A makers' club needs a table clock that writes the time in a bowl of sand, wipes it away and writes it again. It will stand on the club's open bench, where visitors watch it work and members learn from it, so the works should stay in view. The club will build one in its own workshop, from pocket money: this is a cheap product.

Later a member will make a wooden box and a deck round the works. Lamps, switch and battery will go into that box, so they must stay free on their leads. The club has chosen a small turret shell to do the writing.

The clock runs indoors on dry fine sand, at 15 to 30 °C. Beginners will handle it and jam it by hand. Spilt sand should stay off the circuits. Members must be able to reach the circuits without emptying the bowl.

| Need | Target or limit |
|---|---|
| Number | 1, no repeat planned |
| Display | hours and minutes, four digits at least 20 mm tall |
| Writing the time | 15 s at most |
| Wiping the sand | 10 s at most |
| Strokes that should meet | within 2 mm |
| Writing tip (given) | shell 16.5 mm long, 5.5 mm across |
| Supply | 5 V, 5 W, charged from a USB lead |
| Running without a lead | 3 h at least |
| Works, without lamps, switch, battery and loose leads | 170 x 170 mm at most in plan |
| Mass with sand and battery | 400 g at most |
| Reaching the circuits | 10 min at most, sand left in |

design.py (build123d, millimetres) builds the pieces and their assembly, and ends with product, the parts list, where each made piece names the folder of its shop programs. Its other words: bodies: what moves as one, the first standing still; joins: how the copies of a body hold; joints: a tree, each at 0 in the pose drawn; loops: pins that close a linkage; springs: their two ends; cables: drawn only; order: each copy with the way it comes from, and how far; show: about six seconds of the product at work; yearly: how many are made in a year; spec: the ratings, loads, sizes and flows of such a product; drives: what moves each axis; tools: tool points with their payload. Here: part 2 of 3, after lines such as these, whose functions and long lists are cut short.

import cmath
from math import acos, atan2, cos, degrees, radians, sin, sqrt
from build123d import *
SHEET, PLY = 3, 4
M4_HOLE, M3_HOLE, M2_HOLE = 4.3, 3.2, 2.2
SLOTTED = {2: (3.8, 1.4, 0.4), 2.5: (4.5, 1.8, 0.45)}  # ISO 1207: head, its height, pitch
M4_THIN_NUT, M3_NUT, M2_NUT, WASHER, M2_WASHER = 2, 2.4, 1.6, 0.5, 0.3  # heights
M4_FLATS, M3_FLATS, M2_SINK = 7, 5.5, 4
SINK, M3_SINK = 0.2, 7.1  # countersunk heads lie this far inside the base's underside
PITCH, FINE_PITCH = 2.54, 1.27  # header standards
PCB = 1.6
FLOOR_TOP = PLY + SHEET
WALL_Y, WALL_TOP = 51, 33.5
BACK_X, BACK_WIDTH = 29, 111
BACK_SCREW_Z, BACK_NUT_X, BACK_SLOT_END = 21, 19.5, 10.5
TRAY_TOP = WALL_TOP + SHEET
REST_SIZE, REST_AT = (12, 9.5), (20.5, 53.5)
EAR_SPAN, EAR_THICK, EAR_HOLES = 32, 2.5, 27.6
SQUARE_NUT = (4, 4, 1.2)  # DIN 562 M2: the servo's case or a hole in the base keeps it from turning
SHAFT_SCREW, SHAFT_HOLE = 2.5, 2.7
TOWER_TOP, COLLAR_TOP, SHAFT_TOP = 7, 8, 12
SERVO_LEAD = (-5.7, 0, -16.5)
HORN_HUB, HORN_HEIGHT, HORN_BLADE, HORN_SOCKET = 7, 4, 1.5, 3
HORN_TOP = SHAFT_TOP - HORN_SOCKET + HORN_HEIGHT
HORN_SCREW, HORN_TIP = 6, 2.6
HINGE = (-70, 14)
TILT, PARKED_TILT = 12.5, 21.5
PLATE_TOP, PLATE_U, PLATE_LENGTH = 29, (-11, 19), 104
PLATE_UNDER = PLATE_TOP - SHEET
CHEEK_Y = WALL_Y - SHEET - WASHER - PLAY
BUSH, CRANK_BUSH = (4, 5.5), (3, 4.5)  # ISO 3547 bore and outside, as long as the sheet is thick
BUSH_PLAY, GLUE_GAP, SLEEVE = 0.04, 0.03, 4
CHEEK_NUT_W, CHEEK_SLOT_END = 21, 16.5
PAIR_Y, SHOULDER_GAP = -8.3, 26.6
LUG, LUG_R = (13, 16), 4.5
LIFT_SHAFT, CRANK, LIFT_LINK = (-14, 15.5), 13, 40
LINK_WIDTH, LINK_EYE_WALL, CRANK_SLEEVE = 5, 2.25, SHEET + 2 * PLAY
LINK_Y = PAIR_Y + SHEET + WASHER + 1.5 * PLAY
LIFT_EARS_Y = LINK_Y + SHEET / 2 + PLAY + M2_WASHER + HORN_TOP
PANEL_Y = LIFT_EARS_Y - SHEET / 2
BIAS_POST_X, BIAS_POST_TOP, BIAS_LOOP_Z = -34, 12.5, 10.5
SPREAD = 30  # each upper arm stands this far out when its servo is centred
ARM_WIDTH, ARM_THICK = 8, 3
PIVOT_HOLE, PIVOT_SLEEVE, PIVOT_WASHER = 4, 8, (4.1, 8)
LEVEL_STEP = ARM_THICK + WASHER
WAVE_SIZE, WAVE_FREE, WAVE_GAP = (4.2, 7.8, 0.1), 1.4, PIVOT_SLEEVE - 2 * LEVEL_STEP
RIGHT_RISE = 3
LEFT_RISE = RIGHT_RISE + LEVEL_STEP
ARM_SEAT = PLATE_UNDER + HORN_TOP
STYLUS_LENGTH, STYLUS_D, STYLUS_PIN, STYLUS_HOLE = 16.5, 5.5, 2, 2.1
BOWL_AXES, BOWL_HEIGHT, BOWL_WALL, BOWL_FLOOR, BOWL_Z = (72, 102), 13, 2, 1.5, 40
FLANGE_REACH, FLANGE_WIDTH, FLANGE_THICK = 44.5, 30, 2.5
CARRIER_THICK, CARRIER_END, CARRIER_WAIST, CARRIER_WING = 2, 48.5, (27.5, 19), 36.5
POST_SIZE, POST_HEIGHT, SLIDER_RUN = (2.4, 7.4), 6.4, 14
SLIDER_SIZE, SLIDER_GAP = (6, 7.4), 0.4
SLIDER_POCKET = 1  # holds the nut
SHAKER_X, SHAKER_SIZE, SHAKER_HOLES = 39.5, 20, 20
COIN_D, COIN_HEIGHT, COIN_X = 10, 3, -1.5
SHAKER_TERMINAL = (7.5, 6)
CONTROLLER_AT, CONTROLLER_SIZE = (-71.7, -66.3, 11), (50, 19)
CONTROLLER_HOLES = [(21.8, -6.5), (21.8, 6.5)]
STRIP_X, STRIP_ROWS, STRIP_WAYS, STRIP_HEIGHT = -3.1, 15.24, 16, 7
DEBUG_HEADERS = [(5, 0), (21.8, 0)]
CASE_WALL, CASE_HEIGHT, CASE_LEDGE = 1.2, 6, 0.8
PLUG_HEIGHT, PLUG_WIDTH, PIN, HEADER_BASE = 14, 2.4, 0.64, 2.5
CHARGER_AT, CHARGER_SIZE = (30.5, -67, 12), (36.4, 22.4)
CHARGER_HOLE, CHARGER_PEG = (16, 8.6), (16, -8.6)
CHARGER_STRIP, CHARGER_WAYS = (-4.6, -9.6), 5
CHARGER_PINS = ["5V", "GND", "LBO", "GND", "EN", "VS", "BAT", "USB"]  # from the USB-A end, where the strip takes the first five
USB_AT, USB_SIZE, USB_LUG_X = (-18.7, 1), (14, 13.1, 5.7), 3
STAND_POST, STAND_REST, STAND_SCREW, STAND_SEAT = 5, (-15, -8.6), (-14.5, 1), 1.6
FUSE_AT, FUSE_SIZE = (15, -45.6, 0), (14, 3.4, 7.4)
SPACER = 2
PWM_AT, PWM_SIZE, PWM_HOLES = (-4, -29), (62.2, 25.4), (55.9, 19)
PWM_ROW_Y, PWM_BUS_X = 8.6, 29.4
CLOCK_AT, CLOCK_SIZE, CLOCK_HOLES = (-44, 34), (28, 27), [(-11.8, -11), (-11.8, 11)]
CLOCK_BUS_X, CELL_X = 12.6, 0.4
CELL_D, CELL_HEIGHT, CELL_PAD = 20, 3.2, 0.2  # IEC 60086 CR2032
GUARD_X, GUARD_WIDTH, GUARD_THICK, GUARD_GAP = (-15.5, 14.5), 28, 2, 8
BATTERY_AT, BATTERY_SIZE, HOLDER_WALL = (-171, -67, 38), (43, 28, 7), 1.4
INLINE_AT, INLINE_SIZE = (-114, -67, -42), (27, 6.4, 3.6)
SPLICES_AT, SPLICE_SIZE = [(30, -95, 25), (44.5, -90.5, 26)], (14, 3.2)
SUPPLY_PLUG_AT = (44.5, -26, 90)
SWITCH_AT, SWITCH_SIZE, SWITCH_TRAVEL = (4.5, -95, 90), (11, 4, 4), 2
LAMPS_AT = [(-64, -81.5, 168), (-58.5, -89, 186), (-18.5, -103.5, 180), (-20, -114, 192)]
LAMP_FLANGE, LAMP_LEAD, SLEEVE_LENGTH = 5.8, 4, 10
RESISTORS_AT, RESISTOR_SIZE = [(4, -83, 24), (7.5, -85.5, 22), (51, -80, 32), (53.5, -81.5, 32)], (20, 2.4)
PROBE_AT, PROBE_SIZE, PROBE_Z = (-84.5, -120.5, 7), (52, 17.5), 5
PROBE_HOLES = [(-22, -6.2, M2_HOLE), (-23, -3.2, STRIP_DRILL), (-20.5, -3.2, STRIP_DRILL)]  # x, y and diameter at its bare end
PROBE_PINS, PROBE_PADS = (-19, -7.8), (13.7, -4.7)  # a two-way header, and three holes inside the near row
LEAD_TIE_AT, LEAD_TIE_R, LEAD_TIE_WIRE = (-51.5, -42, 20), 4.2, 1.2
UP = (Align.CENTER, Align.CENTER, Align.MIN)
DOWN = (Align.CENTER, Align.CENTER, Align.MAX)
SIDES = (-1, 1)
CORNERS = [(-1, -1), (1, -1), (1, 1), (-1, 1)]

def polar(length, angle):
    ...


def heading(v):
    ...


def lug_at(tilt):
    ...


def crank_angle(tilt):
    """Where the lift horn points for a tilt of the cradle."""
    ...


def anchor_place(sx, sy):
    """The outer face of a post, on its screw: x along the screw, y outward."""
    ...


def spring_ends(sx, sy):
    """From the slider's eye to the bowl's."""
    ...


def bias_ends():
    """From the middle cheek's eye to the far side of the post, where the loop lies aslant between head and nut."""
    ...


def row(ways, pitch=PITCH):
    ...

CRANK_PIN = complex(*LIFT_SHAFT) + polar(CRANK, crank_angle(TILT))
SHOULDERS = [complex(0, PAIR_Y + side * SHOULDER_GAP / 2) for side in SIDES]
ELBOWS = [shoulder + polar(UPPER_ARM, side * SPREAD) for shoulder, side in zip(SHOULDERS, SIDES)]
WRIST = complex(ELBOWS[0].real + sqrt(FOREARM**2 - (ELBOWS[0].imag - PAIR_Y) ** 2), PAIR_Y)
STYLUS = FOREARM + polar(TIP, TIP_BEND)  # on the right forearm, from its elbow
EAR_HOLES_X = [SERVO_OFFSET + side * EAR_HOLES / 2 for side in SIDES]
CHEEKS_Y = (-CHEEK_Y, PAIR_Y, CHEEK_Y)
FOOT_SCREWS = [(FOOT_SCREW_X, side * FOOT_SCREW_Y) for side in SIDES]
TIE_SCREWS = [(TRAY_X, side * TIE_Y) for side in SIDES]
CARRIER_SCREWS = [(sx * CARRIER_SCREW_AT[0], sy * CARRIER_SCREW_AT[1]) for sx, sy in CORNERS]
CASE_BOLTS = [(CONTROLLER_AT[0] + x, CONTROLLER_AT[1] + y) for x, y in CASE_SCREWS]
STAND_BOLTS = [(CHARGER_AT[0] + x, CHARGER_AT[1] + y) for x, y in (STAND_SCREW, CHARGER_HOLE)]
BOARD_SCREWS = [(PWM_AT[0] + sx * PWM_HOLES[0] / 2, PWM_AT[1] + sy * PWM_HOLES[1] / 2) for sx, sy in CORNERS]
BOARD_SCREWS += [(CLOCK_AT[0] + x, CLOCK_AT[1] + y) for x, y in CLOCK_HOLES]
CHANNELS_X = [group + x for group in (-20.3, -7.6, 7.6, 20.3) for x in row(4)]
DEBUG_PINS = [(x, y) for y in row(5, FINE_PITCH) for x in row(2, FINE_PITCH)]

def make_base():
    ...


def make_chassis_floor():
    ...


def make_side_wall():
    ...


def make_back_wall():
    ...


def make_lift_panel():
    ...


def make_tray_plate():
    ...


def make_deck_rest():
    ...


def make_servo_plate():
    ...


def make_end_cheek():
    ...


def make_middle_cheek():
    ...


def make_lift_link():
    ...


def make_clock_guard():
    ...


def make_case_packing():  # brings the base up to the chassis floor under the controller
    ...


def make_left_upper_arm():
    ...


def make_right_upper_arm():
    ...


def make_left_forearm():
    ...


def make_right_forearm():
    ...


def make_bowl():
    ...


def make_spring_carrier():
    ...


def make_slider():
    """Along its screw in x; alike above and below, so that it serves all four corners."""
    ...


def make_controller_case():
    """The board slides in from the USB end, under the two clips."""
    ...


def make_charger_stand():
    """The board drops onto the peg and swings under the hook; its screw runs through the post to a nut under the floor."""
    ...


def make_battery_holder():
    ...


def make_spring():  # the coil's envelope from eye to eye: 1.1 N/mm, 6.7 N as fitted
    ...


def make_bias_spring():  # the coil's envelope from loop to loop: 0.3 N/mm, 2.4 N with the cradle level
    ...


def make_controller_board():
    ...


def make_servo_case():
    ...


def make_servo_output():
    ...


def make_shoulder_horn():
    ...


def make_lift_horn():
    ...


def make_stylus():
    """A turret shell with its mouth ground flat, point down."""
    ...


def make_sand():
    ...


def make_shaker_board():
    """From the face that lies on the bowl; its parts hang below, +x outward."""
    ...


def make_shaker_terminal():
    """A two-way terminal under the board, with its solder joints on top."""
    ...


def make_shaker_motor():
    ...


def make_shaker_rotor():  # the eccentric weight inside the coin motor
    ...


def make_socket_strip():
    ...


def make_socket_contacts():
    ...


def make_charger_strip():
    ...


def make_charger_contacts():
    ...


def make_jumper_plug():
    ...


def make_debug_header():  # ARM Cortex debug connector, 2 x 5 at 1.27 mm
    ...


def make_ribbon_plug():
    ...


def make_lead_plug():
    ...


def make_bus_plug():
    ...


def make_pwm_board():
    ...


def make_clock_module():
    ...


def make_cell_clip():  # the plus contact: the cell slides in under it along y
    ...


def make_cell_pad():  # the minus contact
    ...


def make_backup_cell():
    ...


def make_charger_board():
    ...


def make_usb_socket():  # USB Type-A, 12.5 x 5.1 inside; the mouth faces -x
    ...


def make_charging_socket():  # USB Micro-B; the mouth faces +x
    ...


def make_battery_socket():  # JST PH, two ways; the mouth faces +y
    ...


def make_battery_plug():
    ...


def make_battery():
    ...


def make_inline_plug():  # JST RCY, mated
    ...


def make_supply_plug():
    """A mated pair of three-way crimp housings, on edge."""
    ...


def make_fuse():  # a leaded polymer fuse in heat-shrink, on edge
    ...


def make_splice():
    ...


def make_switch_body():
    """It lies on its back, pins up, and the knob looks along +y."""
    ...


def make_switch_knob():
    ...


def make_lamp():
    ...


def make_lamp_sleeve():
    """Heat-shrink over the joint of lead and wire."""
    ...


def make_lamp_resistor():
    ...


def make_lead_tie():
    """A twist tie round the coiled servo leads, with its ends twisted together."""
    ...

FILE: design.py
def make_debug_probe():
    """It lies face down, on its sleeve and its plug."""
    with BuildPart() as probe:
        with BuildSketch():
            Rectangle(*PROBE_SIZE)
            with Locations((3.5, 0)), GridLocations(PITCH, STRIP_ROWS - 0.8, STRIP_WAYS, 2):
                Circle(0.5, mode=Mode.SUBTRACT)
            with Locations(PROBE_PADS), GridLocations(PITCH, 0, 3, 1):
                Circle(0.5, mode=Mode.SUBTRACT)
            for x, y, d in PROBE_HOLES:
                with Locations((x, y)):
                    Circle(d / 2, mode=Mode.SUBTRACT)
        extrude(amount=PCB)
        with Locations((4, 0)):
            Box(7, 7, 1, align=DOWN)
        with Locations((PROBE_SIZE[0] / 2 - 2.8, 0)):
            Box(5.6, 7.5, 2.5, align=DOWN)
        with Locations((3 - PROBE_SIZE[0] / 2, 0)), Locations(DEBUG_PINS):
            Box(0.4, 0.4, 3, align=DOWN)
        with Locations(PROBE_PINS), GridLocations(PITCH, 0, 2, 1):
            Box(PIN, PIN, PROBE_Z, align=DOWN)
    return probe.part


def make_probe_sleeve():
    length, width = PROBE_SIZE
    with BuildPart() as sleeve:
        with BuildSketch(Plane.YZ.offset(9 - length / 2)) as section:
            Polygon((-width / 2 - 0.4, -0.3), (-4.5, -PROBE_Z), (4.5, -PROBE_Z), (width / 2 + 0.4, -0.3), (width / 2 + 0.4, PCB + 0.4), (-width / 2 - 0.4, PCB + 0.4), align=None)
            fillet(section.vertices(), 0.6)
            Polygon((-width / 2, 0), (-4.3, 0.5 - PROBE_Z), (4.3, 0.5 - PROBE_Z), (width / 2, 0), (width / 2, PCB), (-width / 2, PCB), align=None, mode=Mode.SUBTRACT)
        extrude(amount=length - 8.5)
    return sleeve.part


# ---------------------------------------------------------------- screws, nuts and washers

def make_socket_screw(length):  # ISO 4762 M3
    with BuildPart() as screw:
        Cylinder(2.75, 3, align=UP)
        chamfer(screw.edges().group_by(Axis.Z)[-1], 0.25)
        Cylinder(1.5, length, align=DOWN)
        with BuildSketch(Plane.XY.offset(3)):
            RegularPolygon(1.25, 6, major_radius=False)
        extrude(amount=-1.65, mode=Mode.SUBTRACT)
    return screw.part


def make_button_screw(length):  # ISO 7380 M3
    with BuildPart() as screw:
        with BuildSketch(Plane.XZ):
            with BuildLine():
                Polyline((1.15, 1.65), (0, 1.65), (0, -length), (1.5, -length), (1.5, 0), (2.85, 0), (2.85, 0.25))
                RadiusArc((2.85, 0.25), (1.15, 1.65), -3)
            make_face()
        revolve(axis=Axis.Z)
        with BuildSketch(Plane.XY.offset(1.65)):
            RegularPolygon(1, 6, major_radius=False)
        extrude(amount=-1.1, mode=Mode.SUBTRACT)
    return screw.part


def make_countersunk_screw(length):  # ISO 10642 M3
    with BuildPart() as screw:
        Cone(1.5, 3.36, 1.86, align=DOWN)
        Cylinder(1.5, length, align=DOWN)
        with BuildSketch():
            RegularPolygon(1, 6, major_radius=False)
        extrude(amount=-1.2, mode=Mode.SUBTRACT)
    return screw.part


def make_hexagon_screw(length):  # ISO 4017 M4, with an indented head
    head = make_nut(4, M4_FLATS, 2.8)
    with BuildPart() as screw:
        add(head)
        Cylinder(2, 2.5, align=UP)
        Cylinder(2, length, align=DOWN)
        chamfer(screw.edges().group_by(Axis.Z)[0], 0.5)
    return screw.part


def make_shaker_screw():  # ISO 2009 M2 x 8
    head = SLOTTED[2][0]
    with BuildPart() as screw:
        with BuildSketch(Plane.XZ):
            Polygon((0, 0), (0, -8), (1, -8), (1, -1), (head / 2, -0.1), (head / 2, 0), align=None)
        revolve(axis=Axis.Z)
        Box(head + 1, 0.5, 0.5, align=DOWN, mode=Mode.SUBTRACT)
    return screw.part


def make_slotted_screw(length, d=2):
    head, height, _ = SLOTTED[d]
    with BuildPart() as screw:
        Cylinder(head / 2, height, align=UP)
        fillet(screw.edges().group_by(Axis.Z)[-1], 0.3)
        Cylinder(d / 2, length, align=DOWN)
        with Locations((0, 0, height)):
            Box(head + 1, 0.6, height / 2, align=DOWN, mode=Mode.SUBTRACT)
    return screw.part


def make_tapping_screw(length):  # ISO 7049 ST2.2
    with BuildPart() as screw:
        Cylinder(2.1, 1.8, align=UP)
        fillet(screw.edges().group_by(Axis.Z)[-1], 0.9)
        Cylinder(1.1, length - 1.8, align=DOWN)
        with Locations((0, 0, -length)):
            Cone(0.2, 1.1, 1.8, align=UP)
        with Locations((0, 0, 1.8)), PolarLocations(0, 2, angular_range=180):
            Box(2.2, 0.5, 1, align=DOWN, mode=Mode.SUBTRACT)
    return screw.part


def make_nut(d, flats, height, collar=0):
    with BuildPart() as nut:
        with BuildSketch():
            RegularPolygon(flats / 2, 6, major_radius=False)
        extrude(amount=height)
        with BuildSketch(Plane.XZ):
            Polygon((0, 0), (flats / 2, 0), (0.6 * flats, 0.3), (0.6 * flats, height - 0.3), (flats / 2, height), (0, height), align=None)
        revolve(axis=Axis.Z, mode=Mode.INTERSECT)
        if collar:
            with Locations((0, 0, height)):
                Cone(flats / 2 - 0.15, flats / 2 - 0.55, collar, align=UP)
        Cylinder(d / 2, height + collar, align=UP, mode=Mode.SUBTRACT)
    return nut.part


def make_square_nut():
    with BuildPart() as nut:
        Box(*SQUARE_NUT, align=UP)
        Hole(1)
    return nut.part


def make_ring(bore, outside, height, lead_in=0):
    with BuildPart() as ring:
        Cylinder(outside / 2, height, align=UP)
        if lead_in:
            chamfer(ring.edges().filter_by(GeomType.CIRCLE), lead_in)
        Cylinder(bore / 2, height, align=UP, mode=Mode.SUBTRACT)
    return ring.part


def make_wave_washer():  # one wave, as the cap washer has pressed it from its free height; its rim stands on the nylon washer
    bore, outside, thick = WAVE_SIZE
    with BuildPart() as washer:
        with BuildSketch(Plane.XZ):
            with BuildLine():
                under = ThreePointArc((-outside / 2, 0), (0, WAVE_GAP - thick), (outside / 2, 0))
                over = ThreePointArc((-outside / 2, thick), (0, WAVE_GAP), (outside / 2, thick))
                Line(under @ 0, over @ 0)
                Line(under @ 1, over @ 1)
            make_face()
        extrude(amount=outside, both=True)
        Cylinder(outside / 2, 2 * WAVE_FREE, rotation=(0, 0, 90), mode=Mode.INTERSECT)
        Hole(bore / 2)
    return washer.part


def make_stylus_pin():  # ISO 2338 2 x 6
    with BuildPart() as pin:
        Cylinder(STYLUS_PIN / 2, 2 * ARM_THICK, align=UP)
    return pin.part


# ---------------------------------------------------------------- places

FLIP = Rot(180, 0, 0)
TO_VIEWER, TO_FAR, TO_BACK = Rot(90, 0, 0), Rot(-90, 0, 0), Rot(0, 90, 0)  # a piece's z along -y, +y and +x


def upright(y):
    """A sheet piece drawn in x and z, with its middle at y."""
    return Pos(0, y + SHEET / 2) * TO_VIEWER


def lying(at, z=0):
    return Pos(at[0], at[1], z) * Rot(0, 0, at[2])


def on_cradle(point, w, angle=0):
    return CRADLE * Pos(point.real, point.imag, w) * Rot(0, 0, angle)


CRADLE = Pos(HINGE[0], 0, HINGE[1]) * Rot(0, -TILT, 0)
LIFT_SERVO = Pos(LIFT_SHAFT[0], LIFT_EARS_Y, LIFT_SHAFT[1]) * TO_VIEWER
SERVOS = [on_cradle(shoulder, PLATE_UNDER, side * 90) for shoulder, side in zip(SHOULDERS, SIDES)] + [LIFT_SERVO]
OUTPUTS = [on_cradle(shoulder, PLATE_UNDER, side * SPREAD) for shoulder, side in zip(SHOULDERS, SIDES)] + [LIFT_SERVO * Rot(0, 0, crank_angle(TILT))]
HORNS = [output * Pos(0, 0, HORN_TOP) for output in OUTPUTS]
LINK = upright(LINK_Y) * Pos(CRANK_PIN.real, CRANK_PIN.imag) * Rot(0, 0, heading(lug_at(TILT) - CRANK_PIN))
LUG_PIVOT = CRADLE * Pos(LUG[0], PAIR_Y + SHEET / 2, LUG[1]) * TO_FAR
CRANK_PIVOT = HORNS[2] * Pos(CRANK, 0)
BIAS_POST = Pos(BIAS_POST_X, PAIR_Y)
BIAS_SPRING = Plane(bias_ends()[0], x_dir=(0, 1, 0), z_dir=bias_ends()[1] - bias_ends()[0]).location
HINGE_PIVOTS = [Pos(HINGE[0], side * (WALL_Y + SHEET / 2), HINGE[1]) * Rot(-side * 90, 0, 0) for side in SIDES]
ARM_PIVOTS = [on_cradle(ELBOWS[0], ARM_SEAT + LEFT_RISE), on_cradle(ELBOWS[1], ARM_SEAT + RIGHT_RISE), on_cradle(WRIST, ARM_SEAT + LEFT_RISE)]
FOREARMS = [on_cradle(elbow, ARM_SEAT + rise + LEVEL_STEP, heading(WRIST - elbow)) for elbow, rise in zip(ELBOWS, (LEFT_RISE, RIGHT_RISE))]
STYLUS_SEAT = FOREARMS[1] * Pos(STYLUS.real, STYLUS.imag)
ANCHORS = [anchor_place(sx, sy) for sx, sy in CORNERS]
SPRINGS = [Plane(a, z_dir=b - a, x_dir=(b - a).cross(Vector(0, 0, 1)).cross(b - a)).location for a, b in (spring_ends(sx, sy) for sx, sy in CORNERS)]
SHAKERS = [Rot(0, 0, turn) * Pos(SHAKER_X, 0, BOWL_Z) for turn in (180, 0)]
COINS = [shaker * Pos(COIN_X, 0, -PCB) for shaker in SHAKERS]
SHAKER_TERMINALS = [shaker * Pos(SHAKER_TERMINAL[0], side * SHAKER_TERMINAL[1]) for shaker in SHAKERS for side in SIDES]
SHAKER_BOLTS = [shaker * Pos(0, side * SHAKER_HOLES / 2) for shaker in SHAKERS for side in SIDES]
CONTROLLER, CHARGER = Pos(*CONTROLLER_AT), Pos(*CHARGER_AT)
STRIPS = [CONTROLLER * Pos(STRIP_X, side * STRIP_ROWS / 2, PCB) for side in SIDES]
HEADERS = [CONTROLLER * Pos(x, y, PCB) for x, y in DEBUG_HEADERS]
CHARGER_SOCKETS = CHARGER * Pos(*CHARGER_STRIP, PCB)
BATTERY_SOCKET = CHARGER * Pos(6.8, 7.9, PCB)
# ground, data and clock on the near strip, 5 V and 3.3 V on the far one; on the charger 5 V and ground for the rail, ground and enable for the switch
JUMPERS = [STRIPS[strip] * Pos(row(STRIP_WAYS)[pin - 1], 0, STRIP_HEIGHT) for strip, pin in [(0, 1), (0, 11), (0, 12), (1, 1), (1, 16)]]
JUMPERS += [CHARGER_SOCKETS * Pos(x, 0, STRIP_HEIGHT) for x, pin in zip(row(CHARGER_WAYS), CHARGER_PINS) if pin != "LBO"]
PWM, CLOCK = Pos(*PWM_AT, FLOOR_TOP + SPACER), Pos(*CLOCK_AT, FLOOR_TOP + SPACER)
# left, right and lift servo, four lamps, signal and supply of each shaker
LEAD_PLUGS = [PWM * Pos(CHANNELS_X[channel], PWM_ROW_Y, PCB + HEADER_BASE) for channel in (0, 1, 2, *range(4, 12))]
BUS_PLUGS = [place * Pos(x, 0, PCB + HEADER_BASE) for place, x in [(PWM, -PWM_BUS_X), (PWM, PWM_BUS_X), (CLOCK, CLOCK_BUS_X)]]
BATTERY = lying(BATTERY_AT, HOLDER_WALL)
INLINE, SUPPLY_PLUG, SWITCH, PROBE = lying(INLINE_AT), lying(SUPPLY_PLUG_AT, PLY), lying(SWITCH_AT), lying(PROBE_AT, PROBE_Z)
FUSE = lying(FUSE_AT, FLOOR_TOP)
SPLICES = [lying(at, SPLICE_SIZE[1] / 2) for at in SPLICES_AT]
RESISTORS = [lying(at, RESISTOR_SIZE[1] / 2) for at in RESISTORS_AT]
LAMPS = [lying(at, LAMP_FLANGE / 2) * TO_BACK * Rot(0, 0, 90) for at in LAMPS_AT]
LEAD_TIE = Plane(LEAD_TIE_AT, x_dir=(0, 0, 1), z_dir=(1, 0, 0)).location
RIBBON_PLUGS = [HEADERS[0] * Pos(0, 0, 1.5), PROBE * Pos(3 - PROBE_SIZE[0] / 2, 0) * FLIP]

if __name__ == "__main__":
    wall, cheek, rest, slider, spring = make_side_wall(), make_end_cheek(), make_deck_rest(), make_slider(), make_spring()
    servo_case, servo_output, shoulder_horn = make_servo_case(), make_servo_output(), make_shoulder_horn()
    shaker_board, shaker_terminal, shaker_motor, shaker_rotor = make_shaker_board(), make_shaker_terminal(), make_shaker_motor(), make_shaker_rotor()
    strip, contacts, header, ribbon_plug = make_socket_strip(), make_socket_contacts(), make_debug_header(), make_ribbon_plug()
    jumper, lead_plug, bus_plug, splice = make_jumper_plug(), make_lead_plug(), make_bus_plug(), make_splice()
    lamp, sleeve, resistor = make_lamp(), make_lamp_sleeve(), make_lamp_resistor()
    cheek_screw, back_screw, tension_screw, pivot_screw = make_socket_screw(12), make_button_screw(20), make_socket_screw(25), make_button_screw(12)
    carrier_screw, case_screw, foot_screw = (make_countersunk_screw(length) for length in (8, 10, 12))
    tie_screw, tie_nut, shaker_screw = make_hexagon_screw(35), make_nut(4, M4_FLATS, M4_THIN_NUT), make_shaker_screw()
    m2x8, m2x10, arm_screw = make_slotted_screw(8), make_slotted_screw(10), make_button_screw(14)
    nut, thin_nut, lock_nut, small_nut = make_nut(3, M3_FLATS, M3_NUT), make_nut(3, M3_FLATS, 1.5), make_nut(3, M3_FLATS, M3_NUT, 1.6), make_nut(2, 4, M2_NUT)
    square_nut, small_lock_nut, wave_washer = make_square_nut(), make_nut(2, 4, M2_NUT, 0.6), make_wave_washer()
    guard_screw, guard_spacer = make_slotted_screw(20), make_ring(M2_HOLE, 4, GUARD_GAP)
    washer, small_washer, spacer = make_ring(3.2, 7, WASHER), make_ring(M2_HOLE, 5, M2_WASHER), make_ring(M2_HOLE, 4.5, SPACER)
    bush, bush_sleeve = make_ring(*BUSH, SHEET, 0.3), make_ring(3.1, BUSH[0] - BUSH_PLAY, SLEEVE, 0.1)
    arm_sleeve, arm_washer = make_ring(3.1, PIVOT_HOLE - BUSH_PLAY, PIVOT_SLEEVE, 0.1), make_ring(*PIVOT_WASHER, WASHER)
    stack, links = SHEET + WASHER + SLEEVE, ARM_THICK + LEVEL_STEP
    panels_y = (-WALL_Y, PANEL_Y, WALL_Y)

    assembly = Compound(children=[
        Pos(0, 0, 0) * make_base(),  # Base-1
        Pos(0, 0, PLY) * make_chassis_floor(),  # Chassis floor-1
        *[Pos(x, y, SINK) * FLIP * foot_screw for x, y in FOOT_SCREWS],  # Foot screw
        *[Pos(x, y, FLOOR_TOP) * nut for x, y in FOOT_SCREWS],  # Foot nut
        *[upright(side * WALL_Y) * wall for side in SIDES],  # Side wall
        Plane.YZ.offset(BACK_X).location * make_back_wall(),  # Back wall-1
        upright(PANEL_Y) * make_lift_panel(),  # Lift panel-1
        *[Pos(BACK_X + SHEET, y, BACK_SCREW_Z) * TO_BACK * back_screw for y in panels_y],  # Back screw
        *[Pos(BACK_NUT_X - M3_NUT, y, BACK_SCREW_Z) * TO_BACK * Rot(0, 0, 90) * nut for y in panels_y],  # Back nut
        Pos(0, 0, WALL_TOP) * make_tray_plate(),  # Tray plate-1
        *[Pos(x, y, TRAY_TOP) * tie_screw for x, y in TIE_SCREWS],  # Tie screw
        *[Pos(x, y, PLY) * FLIP * tie_nut for x, y in TIE_SCREWS],  # Tie nut
        *[Pos(sx * REST_AT[0], sy * REST_AT[1], TRAY_TOP + layer * SHEET) * rest for layer in (0, 1) for sx, sy in CORNERS],  # Deck rest

        CRADLE * Pos(0, 0, PLATE_UNDER) * make_servo_plate(),  # Servo plate-1
        *[CRADLE * upright(side * CHEEK_Y) * cheek for side in SIDES],  # End cheek
        CRADLE * upright(PAIR_Y) * make_middle_cheek(),  # Middle cheek-1
        *[CRADLE * Pos(0, y, PLATE_TOP) * cheek_screw for y in CHEEKS_Y],  # Cheek screw
        *[CRADLE * Pos(0, y, CHEEK_NUT_W - M3_NUT) * Rot(0, 0, 90) * nut for y in CHEEKS_Y],  # Cheek nut
        *[pivot * pivot_screw for pivot in HINGE_PIVOTS],  # Hinge screw
        *[pivot * Pos(0, 0, -SHEET - WASHER) * washer for pivot in HINGE_PIVOTS],  # Hinge washer
        *[pivot * Pos(0, 0, -stack) * bush_sleeve for pivot in HINGE_PIVOTS],  # Hinge sleeve
        *[pivot * Pos(0, 0, CHEEK_Y - WALL_Y - SHEET) * bush for pivot in HINGE_PIVOTS],  # Hinge bush
        *[pivot * Pos(0, 0, -stack) * FLIP * lock_nut for pivot in HINGE_PIVOTS],  # Hinge nut

        *[servo * servo_case for servo in SERVOS],  # Servo case
        *[output * servo_output for output in OUTPUTS],  # Servo output
        *[servo * Pos(x, 0, SHEET) * m2x8 for servo in SERVOS for x in EAR_HOLES_X],  # Servo screw
        *[servo * Pos(x, 0, -EAR_THICK - SQUARE_NUT[2]) * square_nut for servo in SERVOS for x in EAR_HOLES_X],  # Servo nut

        HORNS[2] * make_lift_horn(),  # Lift horn-1
        HORNS[2] * make_slotted_screw(6, SHAFT_SCREW),  # Lift horn screw-1
        LINK * make_lift_link(),  # Lift link-1
        LINK * make_ring(*CRANK_BUSH, SHEET, 0.3),  # Crank bush-1
        CRANK_PIVOT * Pos(0, 0, M2_WASHER) * make_ring(2.1, CRANK_BUSH[0] - BUSH_PLAY, CRANK_SLEEVE, 0.1),  # Crank sleeve-1
        *[CRANK_PIVOT * Pos(0, 0, z) * small_washer for z in (0, M2_WASHER + CRANK_SLEEVE)],  # Crank washer
        CRANK_PIVOT * Pos(0, 0, CRANK_SLEEVE + 2 * M2_WASHER) * m2x8,  # Crank screw-1
        CRANK_PIVOT * Pos(0, 0, -HORN_BLADE) * FLIP * small_nut,  # Crank nut-1
        LINK * Pos(LIFT_LINK, 0) * bush,  # Lug bush-1
        LUG_PIVOT * Pos(0, 0, WASHER + SLEEVE) * pivot_screw,  # Lug screw-1
        LUG_PIVOT * Pos(0, 0, WASHER) * bush_sleeve,  # Lug sleeve-1
        LUG_PIVOT * washer,  # Lug washer-1
        LUG_PIVOT * Pos(0, 0, -SHEET) * FLIP * lock_nut,  # Lug nut-1
        BIAS_SPRING * make_bias_spring(),  # Bias spring-1
        BIAS_POST * Pos(0, 0, BIAS_POST_TOP) * pivot_screw,  # Post screw-1
        *[BIAS_POST * Pos(0, 0, z) * nut for z in (FLOOR_TOP, PLY - M3_NUT)],  # Post nut

        *[place * shoulder_horn for place in HORNS[:2]],  # Shoulder horn
        HORNS[0] * make_left_upper_arm(),  # Left upper arm-1
        HORNS[1] * make_right_upper_arm(),  # Right upper arm-1
        HORNS[0] * Pos(0, 0, LEFT_RISE + ARM_THICK) * make_slotted_screw(16, SHAFT_SCREW),  # Left shaft screw-1
        HORNS[1] * Pos(0, 0, RIGHT_RISE + ARM_THICK) * make_slotted_screw(12, SHAFT_SCREW),  # Right shaft screw-1
        HORNS[0] * Pos(HORN_SCREW, 0, LEFT_RISE + ARM_THICK) * make_tapping_screw(13),  # Left horn screw-1
        HORNS[1] * Pos(HORN_SCREW, 0, RIGHT_RISE + ARM_THICK) * make_tapping_screw(9.5),  # Right horn screw-1
        FOREARMS[0] * make_left_forearm(),  # Left forearm-1
        FOREARMS[1] * make_right_forearm(),  # Right forearm-1
        *[pivot * FLIP * arm_screw for pivot in ARM_PIVOTS],  # Pivot screw
        *[pivot * arm_sleeve for pivot in ARM_PIVOTS],  # Pivot sleeve
        *[pivot * Pos(0, 0, ARM_THICK) * arm_washer for pivot in ARM_PIVOTS],  # Pivot washer
        *[pivot * Pos(0, 0, links) * arm_washer for pivot in ARM_PIVOTS],  # Thrust washer
        *[pivot * Pos(0, 0, links + WASHER) * wave_washer for pivot in ARM_PIVOTS],  # Wave washer
        *[pivot * Pos(0, 0, PIVOT_SLEEVE) * washer for pivot in ARM_PIVOTS],  # Cap washer
        *[pivot * Pos(0, 0, PIVOT_SLEEVE + WASHER) * lock_nut for pivot in ARM_PIVOTS],  # Pivot nut
        STYLUS_SEAT * make_stylus(),  # Stylus-1
        STYLUS_SEAT * Pos(0, 0, -ARM_THICK) * make_stylus_pin(),  # Stylus pin-1

        Pos(0, 0, TRAY_TOP) * make_spring_carrier(),  # Spring carrier-1
        *[Pos(x, y, TRAY_TOP + CARRIER_THICK - 0.04) * carrier_screw for x, y in CARRIER_SCREWS],  # Carrier screw
        *[Pos(x, y, WALL_TOP) * FLIP * nut for x, y in CARRIER_SCREWS],  # Carrier nut
        *[anchor * Pos(POST_SIZE[0] + SLIDER_GAP, 0) * slider for anchor in ANCHORS],  # Slider
        *[anchor * Rot(0, -90, 0) * tension_screw for anchor in ANCHORS],  # Tension screw
        *[anchor * Pos(POST_SIZE[0] + SLIDER_GAP + SLIDER_SIZE[0] - SLIDER_POCKET, 0) * TO_BACK * Rot(0, 0, 90) * thin_nut for anchor in ANCHORS],  # Tension nut
        *[place * spring for place in SPRINGS],  # Spring
        Pos(0, 0, BOWL_Z) * make_bowl(),  # Bowl-1
        Pos(0, 0, BOWL_Z + BOWL_FLOOR) * make_sand(),  # Sand-1
        *[shaker * shaker_board for shaker in SHAKERS],  # Shaker board
        *[place * shaker_terminal for place in SHAKER_TERMINALS],  # Shaker terminal
        *[coin * shaker_motor for coin in COINS],  # Shaker motor
        *[coin * shaker_rotor for coin in COINS],  # Shaker rotor
        *[bolt * Pos(0, 0, FLANGE_THICK) * shaker_screw for bolt in SHAKER_BOLTS],  # Shaker screw
        *[bolt * Pos(0, 0, -PCB) * FLIP * small_lock_nut for bolt in SHAKER_BOLTS],  # Shaker nut

        Pos((CASE_BOLTS[0][0] + CASE_BOLTS[1][0]) / 2, CASE_BOLTS[0][1], PLY) * make_case_packing(),  # Case packing-1
        Pos(*CONTROLLER_AT[:2], FLOOR_TOP) * make_controller_case(),  # Controller case-1
        *[Pos(x, y, SINK) * FLIP * case_screw for x, y in CASE_BOLTS],  # Case screw
        *[Pos(x, y, FLOOR_TOP + CASE_WALL) * thin_nut for x, y in CASE_BOLTS],  # Case nut
        CONTROLLER * make_controller_board(),  # Controller board-1
        CONTROLLER * Pos(*CONTROLLER_HOLES[0], PCB) * make_tapping_screw(6.5),  # Controller screw-1
        *[place * strip for place in STRIPS],  # Socket strip
        *[place * contacts for place in STRIPS],  # Socket contacts
        *[place * header for place in HEADERS],  # Debug header
        *[place * jumper for place in JUMPERS],  # Jumper plug

        Pos(*CHARGER_AT[:2], FLOOR_TOP) * make_charger_stand(),  # Charger stand-1
        Pos(*STAND_BOLTS[0], FLOOR_TOP + STAND_SEAT) * m2x8,  # Stand screw-1
        *[Pos(x, y, PLY) * FLIP * square_nut for x, y in STAND_BOLTS],  # Stand nut
        CHARGER * make_charger_board(),  # Charger board-1
        CHARGER * Pos(*CHARGER_HOLE, PCB) * make_slotted_screw(12),  # Charger screw-1
        CHARGER * Pos(*USB_AT, PCB) * make_usb_socket(),  # USB socket-1
        CHARGER * Pos(15.9, 0.5, PCB) * make_charging_socket(),  # Charging socket-1
        BATTERY_SOCKET * make_battery_socket(),  # Battery socket-1
        BATTERY_SOCKET * make_battery_plug(),  # Battery plug-1
        CHARGER_SOCKETS * make_charger_strip(),  # Charger strip-1
        CHARGER_SOCKETS * make_charger_contacts(),  # Charger contacts-1
        SUPPLY_PLUG * make_supply_plug(),  # Supply plug-1
        FUSE * make_fuse(),  # Fuse-1

        PWM * make_pwm_board(),  # PWM board-1
        CLOCK * make_clock_module(),  # Clock module-1
        CLOCK * Pos(CELL_X, 0, PCB) * make_cell_clip(),  # Cell clip-1
        CLOCK * Pos(CELL_X, 0, PCB) * make_cell_pad(),  # Cell contact-1
        CLOCK * Pos(CELL_X, 0, PCB + CELL_PAD) * make_backup_cell(),  # Backup cell-1
        *[Pos(x, y, FLOOR_TOP) * spacer for x, y in BOARD_SCREWS],  # Board spacer
        *[Pos(x, y, FLOOR_TOP + SPACER + PCB) * m2x10 for x, y in BOARD_SCREWS[:4]],  # Board screw
        *[CLOCK * Pos(x, y, PCB) * guard_spacer for x, y in CLOCK_HOLES],  # Guard spacer
        CLOCK * Pos(0, 0, PCB + GUARD_GAP) * make_clock_guard(),  # Clock guard-1
        *[CLOCK * Pos(x, y, PCB + GUARD_GAP + GUARD_THICK) * guard_screw for x, y in CLOCK_HOLES],  # Guard screw
        *[Pos(x, y, PLY) * FLIP * small_nut for x, y in BOARD_SCREWS],  # Board nut
        *[place * lead_plug for place in LEAD_PLUGS],  # Lead plug
        *[place * bus_plug for place in BUS_PLUGS],  # Bus plug
        LEAD_TIE * make_lead_tie(),  # Lead tie-1

        lying(BATTERY_AT) * make_battery_holder(),  # Battery holder-1
        BATTERY * make_battery(),  # Battery-1
        INLINE * make_inline_plug(),  # Inline plug-1
        SPLICES[0] * splice,  # Plus splice-1
        SPLICES[1] * splice,  # Minus splice-1
        SWITCH * make_switch_body(),  # Switch body-1
        SWITCH * Pos(-SWITCH_TRAVEL / 2, 0) * make_switch_knob(),  # Switch knob-1
        *[place * lamp for place in LAMPS],  # Lamp
        *[place * Pos(x, 0) * sleeve for place in LAMPS for x in row(2)],  # Lamp sleeve
        *[place * resistor for place in RESISTORS],  # Lamp resistor
        PROBE * make_debug_probe(),  # Debug probe-1
        PROBE * make_probe_sleeve(),  # Probe sleeve-1
        *[place * ribbon_plug for place in RIBBON_PLUGS],  # Ribbon plug
    ])


# ---------------------------------------------------------------- the product

def point(place, x=0, y=0, z=0):
    return [round(v, 3) for v in (place * Pos(x, y, z)).position]


def way(place, x=0, y=0, z=1):
    return [round(v, 5) for v in (place * Pos(x, y, z)).position - place.position]


def copies(piece, *numbers):
    return [f"{piece}-{n}" for n in numbers]


def every(piece, count):
    return copies(piece, *range(1, count + 1))


def made(name, material, finish):
    return {name: {"folder": name.lower().replace(" ", "_"), "material": material, "finish": finish}}


def bought(name, what, finish=None, grams=None, **more):
    return {name: {"bought": what, **({"finish": finish} if finish else {}), **({"grams": grams} if grams else {}), **more}}


def plated(name, what):
    return bought(name, what, "zinc steel")


def thread(male, d, start, stop):
    return [{"male": male, "d": d, "pitch": SLOTTED[d][2], "from": [0, 0, start], "to": [0, 0, stop]}]


def slotted(name, length, d=2):
    return bought(name, f"ISO1207 M{d}x{length} slotted cheese head screw", "zinc steel", material="steel", threads=thread(True, d, 0, -length))


GREY, BLACK, WHITE, BLUE = "#a4a7ae plastic", "#1c1b1b plastic", "#eceae4 plastic", "#27407c plastic"
SERVO = "MG90S metal-gear micro servo 4.8 V 0.18 N m"
SHAKER, COIN = "vibration module board 5 V with transistor, flyback diode and 27 ohm 0.25 W series resistor", "coin vibration motor 10 x 3 mm 3 V 80 mA"
RTC = "DS1307 real-time clock module 5 V, I2C"
POWER = "PowerBoost 1000C charger and boost converter module 3.7 V to 5.2 V, 1 A"

pieces = {}
for entry in [
    made("Base", "plywood", "plywood"), made("Deck rest", "plywood", "plywood"),
    *[made(name, "MDF", "MDF") for name in ("Chassis floor", "Side wall", "Back wall", "Lift panel", "Tray plate", "Servo plate", "End cheek", "Middle cheek", "Lift link", "Case packing")],
    *[made(name, "PLA", GREY) for name in ("Left upper arm", "Right upper arm", "Left forearm", "Right forearm", "Bowl", "Spring carrier", "Slider", "Controller case")],
    made("Charger stand", "ABS", BLACK), made("Clock guard", "acrylic", "clear"), made("Battery holder", "PLA", WHITE), made("Spring", "spring steel", "steel"), made("Bias spring", "spring steel", "steel"), made("Controller board", "FR4", "#1f6b45 plastic"),
    bought("Servo case", SERVO, "#2a2422 plastic", 11.5),
    bought("Servo output", SERVO, "steel", 1.5, threads=thread(False, SHAFT_SCREW, SHAFT_TOP, SHAFT_TOP - 7)),
    bought("Shoulder horn", "micro servo horn, 20 teeth, one arm, cut to 6 mm", WHITE, material="PA6"),
    bought("Lift horn", "micro servo horn, 20 teeth, one arm, 13 mm", WHITE, material="PA6"),
    bought("Stylus", "turret sea shell 16 mm", "#e6d8bd plastic", 0.3, material="shell"),
    bought("Sand", "fine craft sand, grain 0.1 to 0.3 mm", "#ddd6c2 paint", 31, material="sand", prop=True),
    bought("Shaker board", SHAKER, BLUE, 1.3), bought("Shaker terminal", SHAKER, WHITE, 0.2),
    bought("Shaker motor", COIN, "steel", 0.6), bought("Shaker rotor", COIN, "brass", 0.5),
    bought("Socket strip", "socket strip 1 x 16, 2.54 mm, turned contacts", BLACK, 0.8), bought("Socket contacts", "socket strip 1 x 16, 2.54 mm, turned contacts", "brass", 0.8),
    bought("Charger strip", "socket strip 1 x 5, 2.54 mm, turned contacts", BLACK, 0.3), bought("Charger contacts", "socket strip 1 x 5, 2.54 mm, turned contacts", "brass", 0.3),
    bought("Debug header", "pin header 2 x 5, 1.27 mm", BLACK, 0.2), bought("Ribbon plug", "IDC plug 2 x 5, 1.27 mm", "#3a3a3e plastic", 0.4),
    bought("Jumper plug", "crimp plug 1 way, 2.54 mm, 3 A", BLACK, 0.15), bought("Lead plug", "servo plug 3 ways, 2.54 mm, 3 A", BLACK, 0.4),
    bought("Bus plug", "crimp plug 6 ways, 2.54 mm, 3 A", BLACK, 0.8), bought("Supply plug", "inline crimp plug and socket 3 ways, 2.54 mm, 3 A", BLACK, 0.8),
    bought("Charger board", POWER, BLUE, 4), bought("USB socket", POWER, "steel", 1.8), bought("Charging socket", POWER, "steel", 0.3), bought("Battery socket", POWER, WHITE, 0.3),
    bought("Battery plug", "JST PH plug 2 ways, 2 A", WHITE, 0.2), bought("Inline plug", "JST RCY inline plug and socket 2 ways, 3 A", "#b8262a plastic", 0.8),
    bought("Fuse", "resettable polymer fuse 16 V, holds 0.75 A, trips at 1.3 A, 0.2 ohm, in heat-shrink", BLACK, 0.3),
    bought("Plus splice", "solder splice connector in heat-shrink", "#4a62b4 plastic", 0.2), bought("Minus splice", "solder splice connector in heat-shrink, black", BLACK, 0.2),
    bought("PWM board", "PCA9685 16-channel PWM driver module 5 V with 1000 uF and 220 ohm output resistors", BLUE, 11),
    bought("Clock module", RTC, BLUE, 3.4), bought("Cell clip", "spring clip contact for a 20 mm coin cell", "steel", 0.5), bought("Cell contact", RTC, "brass", 0.1), bought("Backup cell", "CR2032 coin cell 3 V", "steel", 3),
    bought("Battery", "lithium-polymer cell 3.7 V 1000 mAh 10C with 4 A protection board and PTC thermistor in series", "#242226 plastic", 22),
    bought("Switch body", "slide switch SPDT 0.3 A", "#55565a plastic", 0.4), bought("Switch knob", "slide switch SPDT 0.3 A", BLACK, 0.05),
    bought("Lamp", "LED 5", "clear"), bought("Lamp sleeve", "heat-shrink sleeve 2.4 mm over a soldered terminal", "#2b2a2c plastic", 0.05),
    bought("Lamp resistor", "resistor 100 ohm 0.25 W in heat-shrink", BLACK, 0.2),
    bought("Debug probe", "SWD debug probe module in a heat-shrink sleeve", "#1f5a3c plastic", 4), bought("Probe sleeve", "SWD debug probe module in a heat-shrink sleeve", "clear", 1),
    bought("Lead tie", "twist tie 1.2 mm", BLACK, 0.1, flexible=True),
    plated("Cheek screw", "ISO4762 M3x12"), plated("Back screw", "ISO7380 M3x20"), plated("Tension screw", "ISO4762 M3x25"),
    plated("Carrier screw", "ISO10642 M3x8"), plated("Case screw", "ISO10642 M3x10"), plated("Foot screw", "ISO10642 M3x12"), plated("Tie screw", "ISO4017 M4x35"), plated("Tie nut", "ISO4035 M4"),
    *[plated(f"{name} screw", "ISO7380 M3x12") for name in ("Hinge", "Lug", "Post")], plated("Pivot screw", "ISO7380 M3x14"),
    *[plated(f"{name} washer", "ISO7089 M3") for name in ("Hinge", "Lug", "Cap")],
    *[bought(f"{name} washer", "nylon shim washer 4.1 x 8 x 0.5", WHITE, material="PA6") for name in ("Pivot", "Thrust")],
    bought("Wave washer", f"wave spring washer 4.2 x 7.8 x 0.1, one wave, free height {WAVE_FREE}, 6 N/mm", "steel", material="spring steel", flexible=True),
    *[bought(f"{name} bush", "ISO3547 wrapped dry bush 4 x 5.5 x 3, PTFE-lined bronze", "brass", material="bronze") for name in ("Hinge", "Lug")],
    *[bought(f"{name} sleeve", "stainless spacer sleeve 3.1 x 4 d9 x 4", "steel", material="stainless steel 303") for name in ("Hinge", "Lug")],
    bought("Pivot sleeve", "stainless spacer sleeve 3.1 x 4 d9 x 8", "steel", material="stainless steel 303"),
    bought("Crank bush", "ISO3547 wrapped dry bush 3 x 4.5 x 3, PTFE-lined bronze", "brass", material="bronze"),
    *[plated(f"{name} nut", "ISO10511 M3") for name in ("Hinge", "Lug", "Pivot")],
    *[plated(f"{name} nut", "ISO4032 M3") for name in ("Foot", "Back", "Post", "Cheek", "Carrier")],
    *[plated(f"{name} nut", "ISO4035 M3") for name in ("Tension", "Case")],  # tension and crank nuts and the tie screws take medium thread locker once they are set
    *[plated(f"{name} nut", "ISO4032 M2") for name in ("Crank", "Board")], plated("Shaker nut", "ISO10511 M2"),
    *[bought(f"{name} nut", "DIN562 M2 square nut", "zinc steel", material="steel", threads=thread(False, 2, 0, SQUARE_NUT[2])) for name in ("Servo", "Stand")],
    bought("Crank sleeve", "stainless spacer sleeve 2.1 x 3 d9 x 3.4", "steel", material="stainless steel 303"), plated("Crank washer", "ISO7089 M2"),
    bought("Shaker screw", "ISO2009 M2x8 slotted countersunk screw", "zinc steel", material="steel", threads=thread(True, 2, -1, -8)),
    slotted("Servo screw", 8), slotted("Crank screw", 8), slotted("Board screw", 10), slotted("Guard screw", 20), slotted("Stand screw", 8), slotted("Charger screw", 12),
    slotted("Lift horn screw", 6, SHAFT_SCREW), slotted("Right shaft screw", 12, SHAFT_SCREW), slotted("Left shaft screw", 16, SHAFT_SCREW),
    plated("Controller screw", "TAPPING 2.2x6.5"), plated("Right horn screw", "TAPPING 2.2x9.5"), plated("Left horn screw", "TAPPING 2.2x13"),
    plated("Stylus pin", "ISO2338 2x6"), bought("Board spacer", "nylon spacer 2.2 x 4.5 x 2", WHITE, material="PA6"),
    bought("Guard spacer", "nylon spacer 2.2 x 4 x 8", WHITE, material="PA6"),
]:
    pieces.update(entry)


# ---------------------------------------------------------------- wiring

def terminal(place, at, out=(0, 0, 1), across=(0, PITCH, 0)):
    """Where a lead ends on a piece: its middle, the way it leaves, and the step from core to core."""
    return Vector(point(place, *at)), Vector(way(place, *out)), Vector(way(place, *across))


def plug_top(place, y=0, pitch=PITCH):
    return terminal(place, (0, y, PLUG_HEIGHT), across=(0, pitch, 0))


def ease(t):
    t = min(max(t, 0), 1)
    return t * t * (3 - 2 * t)


def lead(colours, d, start, route, stop, turns=0, moving=None):
    """Cores side by side from one terminal to another, twisted so many turns. moving: the body at the start, and the free length after it."""
    path = Edge.make_spline([start[0], *route, stop[0]], [start[1], -stop[1]], scale=False).geom_adaptor()
    length = path.LastParameter()
    count = round(length / 2.5)
    frames, across = [], start[2].normalized()
    for k in range(count + 1):
        s = length * k / count
        along = Vector(path.DN(s, 1)).normalized()
        across = (across - along * across.dot(along)).normalized()
        frames.append((s, Vector(path.Value(s)), along, across))
    twist = degrees(atan2(along.cross(across).dot(stop[2]), across.dot(stop[2]))) + 360 * turns
    cables = []
    for colour, offset in zip(colours, row(len(colours), 1)):
        spots = []
        for s, centre, along, across in frames:
            pitch = d + (start[2].length - d) * (1 - ease(s / FAN)) + (stop[2].length - d) * (1 - ease((length - s) / FAN))
            turn = polar(offset * pitch, twist * min(max((s - FAN) / (length - 2 * FAN), 0), 1))
            spots.append(centre + across * turn.real + along.cross(across) * turn.imag)
        ways = [start[1], *((b - a).normalized() for a, b in zip(spots, spots[2:])), -stop[1]]
        body, held, free = moving or ("frame", 0, 0)
        through = [[body if s <= held else "frame", [round(v, 2) for v in spot], [round(v, 3) for v in to]] for (s, *_), spot, to in zip(frames, spots, ways) if not held < s < held + free]
        cables.append({"d": d, "finish": f"{colour} rubber", "through": through})
    return cables


def lamp_lead(k, to_resistor, to_lamp, turns):
    """A twisted pair. The resistor is in the green core, the red one rides over it, and both end on the lamp's leads in their sleeves."""
    ends = [terminal(RESISTORS[k], (end * RESISTOR_SIZE[0] / 2, 0, 0.9), (end, 0, 0), (0, 0, -1.8)) for end in SIDES]
    red, green = lead([RED, GREEN], 1.1, plug_top(LEAD_PLUGS[3 + k], -PITCH / 2, -PITCH), to_resistor, ends[1], turns)
    tails = lead([RED, GREEN], 1.1, ends[0], to_lamp, terminal(LAMPS[k], (0, 0, -SLEEVE_LENGTH), (0, 0, -1), (PITCH, 0, 0)), 1)
    for tail, x in zip(tails, row(2)):
        tail["through"].append(["frame", point(LAMPS[k], x, 0, -LAMP_LEAD), way(LAMPS[k])])
    red["through"] += tails[0]["through"]
    return [red, green, tails[1]]


FAN = 14  # the length in which cores close up behind a plug
RED, GREEN, BROWN, ORANGE, DARK, PALE, SLATE = "#c3272b", "#1f8a70", "#5a2f24", "#d9963c", "#171515", "#dedede", "#636467"
SERVO_CORES = [ORANGE, RED, BROWN]
SERVO_ENDS = [terminal(servo, SERVO_LEAD, (-1, 0, 0), (0, 1, 0)) for servo in SERVOS]
SHAKER_ENDS = [terminal(place, (2, 0, -PCB - 2), (1, 0, 0)) for place in SHAKER_TERMINALS[:2]]
SHAKER_ENDS += [terminal(place, (0, 0, -PCB - 4), (0, 0, -1)) for place in SHAKER_TERMINALS[2:]]
INLINE_ENDS = [[terminal(INLINE, (end * INLINE_SIZE[0] / 2, y, 1.5), (end, 0, 0)) for y in row(2)] for end in SIDES]
SPLICE_ENDS = [[terminal(place, (end * SPLICE_SIZE[0] / 2, 0, 0), (end, 0, 0)) for end in SIDES] for place in SPLICES]
GROUND, _, SCL, SDA, LOGIC, POWER_PIN = row(6)
RAIL_PAIR = terminal(JUMPERS[5], (PITCH / 2, 0, PLUG_HEIGHT), across=(-PITCH, 0, 0))  # GND, 5V
SWITCH_PAIR = terminal(JUMPERS[7], (PITCH / 2, 0, PLUG_HEIGHT), across=(PITCH, 0, 0))  # GND, EN
SUPPLY_ENDS = [terminal(SUPPLY_PLUG, (-PLUG_HEIGHT, 0, z * PITCH), (-1, 0, 0)) for z in (1.5, 2.5)]  # ground, 5 V
PWM_SUPPLY = [terminal(PWM, (x, -12, PCB + 4), (0, -1, 0)) for x in row(2, 3.5)]  # ground, 5 V
FUSE_ENDS = [terminal(FUSE, (end * FUSE_SIZE[0] / 2, 0, FUSE_SIZE[2] / 2), (end, 0, 0)) for end in SIDES]

# Rails: 3.7 V from the 10C cell, protected at 4 A; 5.2 V from the converter, 1 A for good; 3.3 V from the controller, 50 mA.
# The converter's switch limits at 2 A or more, which is 1.14 A on the rail from a cell at 3.3 V.
# A servo takes 0.15 A running and 0.7 A at a start or stall; the lift takes 0.1 A to hold; logic and lamps take 0.07 A.
# Only one servo draws its 0.7 A at a time. They are switched on one by one, 0.2 s apart, and the lift moves only while the shoulders stand.
# Every move is a ramp that stays under a third of the servo's speed, so a motor is on for under a third of each frame; the pulses lie a third of a frame apart.
# Load on 5 V: 0.47 A writing, 0.26 A shaking, 1.02 A at most, with one servo starting or held. 1000 uF on the PWM board smooths the pulses.
# From a cell at 3.3 V this is 0.8 A writing and 1.8 A at most, through the 2 A plug.
# A jam of both shoulders draws 1.3 to 1.5 A and leaves 4.5 V at least, until the controller drops the pulses after the 6 s of writing; should it last, the fuse trips.
# The fuse costs 0.2 V at 1.02 A, which leaves the servos 5 V.
# The switch grounds the converter's enable pin, which cuts the 5 V rail and so every drive. USB at the controller feeds only the controller: a diode there blocks the way to the rail.
# The same diode keeps the rail's dips from the controller's regulator, which holds 3.3 V down to a rail of 3.9 V.
# The pair on the charger's 5V and GND runs through supply plug and fuse to the PWM board's terminal. Each channel has signal, 5 V and ground, in this order along y.
# Channels 0 to 2: left, right and lift servo; potentiometer and driver are inside.
# Channels 4 to 7: white lamps from 5 V into the signal pin, which sinks 6 mA through 100 ohm in the lead and 220 ohm on the board.
# Channels 8 to 11: signal and supply of each shaker. Transistor and 27 ohm on its board leave the motor 2.95 V and 79 mA when fully on, so no duty overdrives it.
# Bus pins: ground, output enable (low on the board), clock, data, 3.3 V, 5 V. The controller takes 5 V from the bus and gives it 3.3 V and the pull-ups.
# The clock module runs on 5 V at the bus's far end, with its own pull-ups taken off.
cables = [
    # servos: the two on the cradle are coiled, with a free length for its tilt
    *lead(SERVO_CORES, 1, SERVO_ENDS[0], [(-71, -6, 17.5), (-67, -9, 13), (-63.5, -25, 14), (-62, -38.5, 15), (-51, -43.5, 19.5), (-44, -34, 18),
          (-52, -26, 19.5), (-59, -34.5, 21.5), (-53.5, -43.5, 21.5), (-41, -36, 23.5), (-41.5, -25.5, 34), (-37, -19.5, 31), (-30.5, -20, 31)], plug_top(LEAD_PLUGS[0]), moving=("cradle", 5, 22)),
    *lead(SERVO_CORES, 1, SERVO_ENDS[1], [(-70, -7, 23.5), (-63, -11.5, 15), (-55.5, -21, 18), (-60.5, -32.5, 17.5), (-51, -41, 18), (-47, -31.5, 20),
          (-54, -26.5, 23.5), (-57.5, -34.5, 23.5), (-51, -40.5, 21.5), (-47.5, -41, 25), (-47, -28, 33), (-40.5, -18, 32), (-28, -20, 31)], plug_top(LEAD_PLUGS[1]), moving=("cradle", 5, 22)),
    *lead(SERVO_CORES, 1, SERVO_ENDS[2], [(-27.5, 25, 15.5), (-37, 17, 14), (-46.5, 6, 11), (-50, -6, 9.5), (-46, -13.5, 12), (-38.5, -14.5, 19.5),
          (-31, -13, 28), (-24.5, -19.5, 30.5)], plug_top(LEAD_PLUGS[2])),
    # lamps
    *lamp_lead(0, [(-14.5, -20, 31), (-10, -11, 28), (-4, -12, 15.5), (14, -10.5, 10.5), (30, -6, 12.5), (40.5, -4.5, 12), (50, -11, 11), (56, -24, 8),
          (60, -40, 6), (60, -55.5, 6), (55, -70, 6), (47, -78, 4.5), (37, -80.5, 2.5), (27, -79, 2), (19, -78, 2)], [(-13, -91, 2), (-23, -93.5, 2),
          (-34, -90, 1.5), (-45.5, -84, 1.5)], 6),
    *lamp_lead(1, [(-12.5, -20.5, 30.5), (-7, -9.5, 27.5), (1.5, -10.5, 17), (16, -11.5, 15), (30.5, -7.5, 16.5), (40.5, -4.5, 15.5), (52, -9, 11.5),
          (59.5, -22, 7), (62.5, -39, 4.5), (62, -56, 4.5), (57, -71, 5), (48, -80.5, 4), (38, -83, 2.5), (29, -82, 2), (22, -81, 2)], [(-11, -93, 2),
          (-23, -96, 1.5), (-33, -94, 2), (-41, -89.5, 2.5)], 6),
    *lamp_lead(2, [(-10, -19.5, 31), (-6.5, -11.5, 29), (0.5, -9, 23), (14, -4, 14.5), (28, -2, 12.5), (39.5, 8, 11), (52, 18, 9), (60.5, 18, 6),
          (69.5, 9.5, 2), (76, -10.5, 2.5), (80, -36.5, 4.5), (76.5, -52.5, 3.5), (68.5, -65, 2.5)], [(33.5, -89, 1.5), (25, -92, 1.5), (17, -96, 1.5),
          (7, -102, 1.5), (-2, -103.5, 2.5)], 6),
    *lamp_lead(3, [(-6, -19.5, 31.5), (-2, -14, 30), (7, -9, 22), (17, -3.5, 18), (27, -1, 16), (39.5, 11, 13.5), (52, 21, 11), (62, 19, 7.5), (71.5, 9, 4),
          (78.5, -11, 2.5), (82, -35, 3), (79, -53, 3), (70.5, -67, 2.5)], [(36, -89.5, 2), (26.5, -94, 3.5), (18, -98.5, 4), (6.5, -105.5, 3), (-3, -110.5, 3)], 6),
    # shakers: signal and supply of each, with a free length at the bowl, and a slack loop that lets the tray be lifted off the boards
    *lead([PALE, PALE], 1.1, SHAKER_ENDS[1], [(-54.5, -2.5, 36.5), (-55.5, 9.5, 34), (-49, 19, 33), (-41, 23, 29), (-32, 23.5, 25), (-20.5, 27.5, 24),
          (-8.5, 36.5, 22), (6.5, 40.5, 18), (18.5, 33, 16.5), (16.5, 14, 21.5), (3, 9, 29.5), (-2.5, -3, 30), (3, -16.5, 31.5), (1, -19, 30.5)], plug_top(LEAD_PLUGS[7], pitch=2 * PITCH), moving=("bowl", 3, 14)),
    *lead([RED, DARK], 1.1, SHAKER_ENDS[0], [(-55.5, 8, 36.5), (-61, 21, 36), (-60, 35, 30.5), (-60, 50.5, 26.5), (-60, 71.5, 14.5), (-35, 97.5, 3.5),
          (10, 112.5, 1.5), (48, 109.5, 2.5), (68, 101, 2), (92, 84, 2), (106, 60, 2.5), (126, 42.5, 2.5), (137, 50.5, 2), (131, 65, 2), (114, 71, 3),
          (91, 81.5, 3), (67, 99.5, 1.5), (48, 107.5, 1.5), (35, 99.5, 2.5), (34, 79.5, 5), (36, 58.5, 9.5), (38.5, 32, 12), (38, 10.5, 16.5), (31, 0.5, 19.5),
          (21, -5.5, 21.5), (11.5, -10.5, 28.5), (4, -18, 31)], plug_top(LEAD_PLUGS[8], PITCH / 2), 18, moving=("bowl", 3, 14)),
    *lead([PALE, PALE], 1.1, SHAKER_ENDS[2], [(47, -4, 27.5), (49, 9, 19.5), (47.5, 27.5, 18), (41, 30.5, 19.5), (37.5, 27.5, 21.5), (38, 7.5, 22.5),
          (33, -4.5, 20), (23, -12, 22.5), (16.5, -19, 29.5), (7, -21.5, 31.5)], plug_top(LEAD_PLUGS[9], pitch=2 * PITCH), moving=("bowl", 3, 14)),
    *lead([RED, DARK], 1.1, SHAKER_ENDS[3], [(48, 9.5, 26.5), (52, 29.5, 27), (46, 41.5, 26.5), (35, 35, 22.5), (36.5, 10.5, 21.5), (30, 0, 25),
          (20.5, -4.5, 24.5), (15.5, -14, 30), (10, -18, 31.5)], plug_top(LEAD_PLUGS[10], PITCH / 2), moving=("bowl", 3, 14)),
    # bus to the clock module
    *lead([DARK], 1, plug_top(BUS_PLUGS[1], GROUND), [(22.5, -36, 31.5), (15.5, -33, 32), (15, -20, 32.5), (12.5, -3, 32.5), (8, 17, 32.5), (-3, 27, 31),
          (-19.5, 28.5, 31.5), (-28.5, 28, 32)], plug_top(BUS_PLUGS[2], GROUND)),
    *lead([PALE, ORANGE], 1, plug_top(BUS_PLUGS[1]), [(22.5, -28, 31.5), (18, -24, 32), (18, -8, 31.5), (14, 15, 31), (0, 32, 31), (-18, 35, 31),
          (-28.5, 34, 31.5)], plug_top(BUS_PLUGS[2])),
    *lead([RED], 1, plug_top(BUS_PLUGS[1], POWER_PIN), [(23.5, -18.5, 32), (21.5, -8.5, 30), (19, 17, 30), (4, 36, 30.5), (-16, 38.5, 30), (-28, 40.5, 32)], plug_top(BUS_PLUGS[2], POWER_PIN)),
    # controller: ground, data, clock, 5 V and 3.3 V
    *lead([DARK], 1.3, plug_top(JUMPERS[0]), [(-91.5, -71, 40.5), (-87.5, -64, 40.5), (-87, -54, 30.5), (-88, -47, 17), (-82, -42.5, 10.5),
          (-65.5, -38.5, 8.5), (-47, -39.5, 10.5), (-40.5, -42, 17.5), (-40, -43.5, 30), (-35.5, -38, 32)], plug_top(BUS_PLUGS[0], GROUND)),
    *lead([PALE], 1.3, plug_top(JUMPERS[1]), [(-72, -73, 40.5), (-81.5, -68, 41), (-91.5, -54, 25.5), (-92, -43, 17), (-86, -36, 10.5), (-67.5, -28.5, 8.5),
          (-49.5, -25.5, 11), (-42.5, -32, 19), (-45.5, -31.5, 30.5), (-38, -28, 34.5)], plug_top(BUS_PLUGS[0], SDA)),
    *lead([PALE], 1.3, plug_top(JUMPERS[2]), [(-69.5, -73, 41), (-79.5, -66.5, 42), (-88, -55, 30), (-91, -43, 19.5), (-85, -35, 12), (-81, -26, 16),
          (-45.5, -31, 9.5), (-42.5, -28.5, 13.5), (-43.5, -26.5, 30), (-35.5, -29, 31.5)], plug_top(BUS_PLUGS[0], SCL)),
    *lead([RED], 1.3, plug_top(JUMPERS[3]), [(-87, -63.5, 42.5), (-82, -65.5, 39), (-88, -55, 23), (-95, -44.5, 17.5), (-91, -29.5, 10.5), (-71, -14.5, 8.5),
          (-51.5, -19, 11.5), (-43.5, -21.5, 16), (-43.5, -24.5, 29.5), (-36.5, -23.5, 32)], plug_top(BUS_PLUGS[0], POWER_PIN)),
    *lead([RED], 1.3, plug_top(JUMPERS[4]), [(-57.5, -58.5, 38), (-69, -60, 37.5), (-84.5, -58.5, 30), (-94, -42, 19.5), (-86, -26.5, 9), (-68, -18, 8.5),
          (-48, -24, 9.5), (-42.5, -19.5, 15.5), (-44.5, -24.5, 30.5), (-36.5, -26, 32)], plug_top(BUS_PLUGS[0], LOGIC)),
    # 5 V from the converter, and the switch
    *lead([BROWN, BROWN], 1, RAIL_PAIR, [(24.5, -77, 40.5), (31, -77, 43), (47, -67, 41), (63, -49, 30), (78, -28, 22), (82.5, -3.5, 15.5), (76, 12, 13),
          (62.5, 18, 12), (48.5, 8.5, 9.5), (45, -3.5, 9)], terminal(SUPPLY_PLUG, (PLUG_HEIGHT, 0, 2 * PITCH), (1, 0, 0), (0, 0, PITCH)), 1),
    *lead([SLATE], 1.2, SUPPLY_ENDS[0], [(43, -45.5, 8), (38.5, -48, 11), (34.5, -45.5, 14.5), (29, -43.5, 15.5), (18, -44, 16.5), (6, -46.5, 17), (-2.5, -47, 16)], PWM_SUPPLY[0]),
    *lead([RED], 1.2, SUPPLY_ENDS[1], [(42.5, -44.5, 10.5), (37, -45.5, 10), (30.5, -44.5, 12)], FUSE_ENDS[1]),
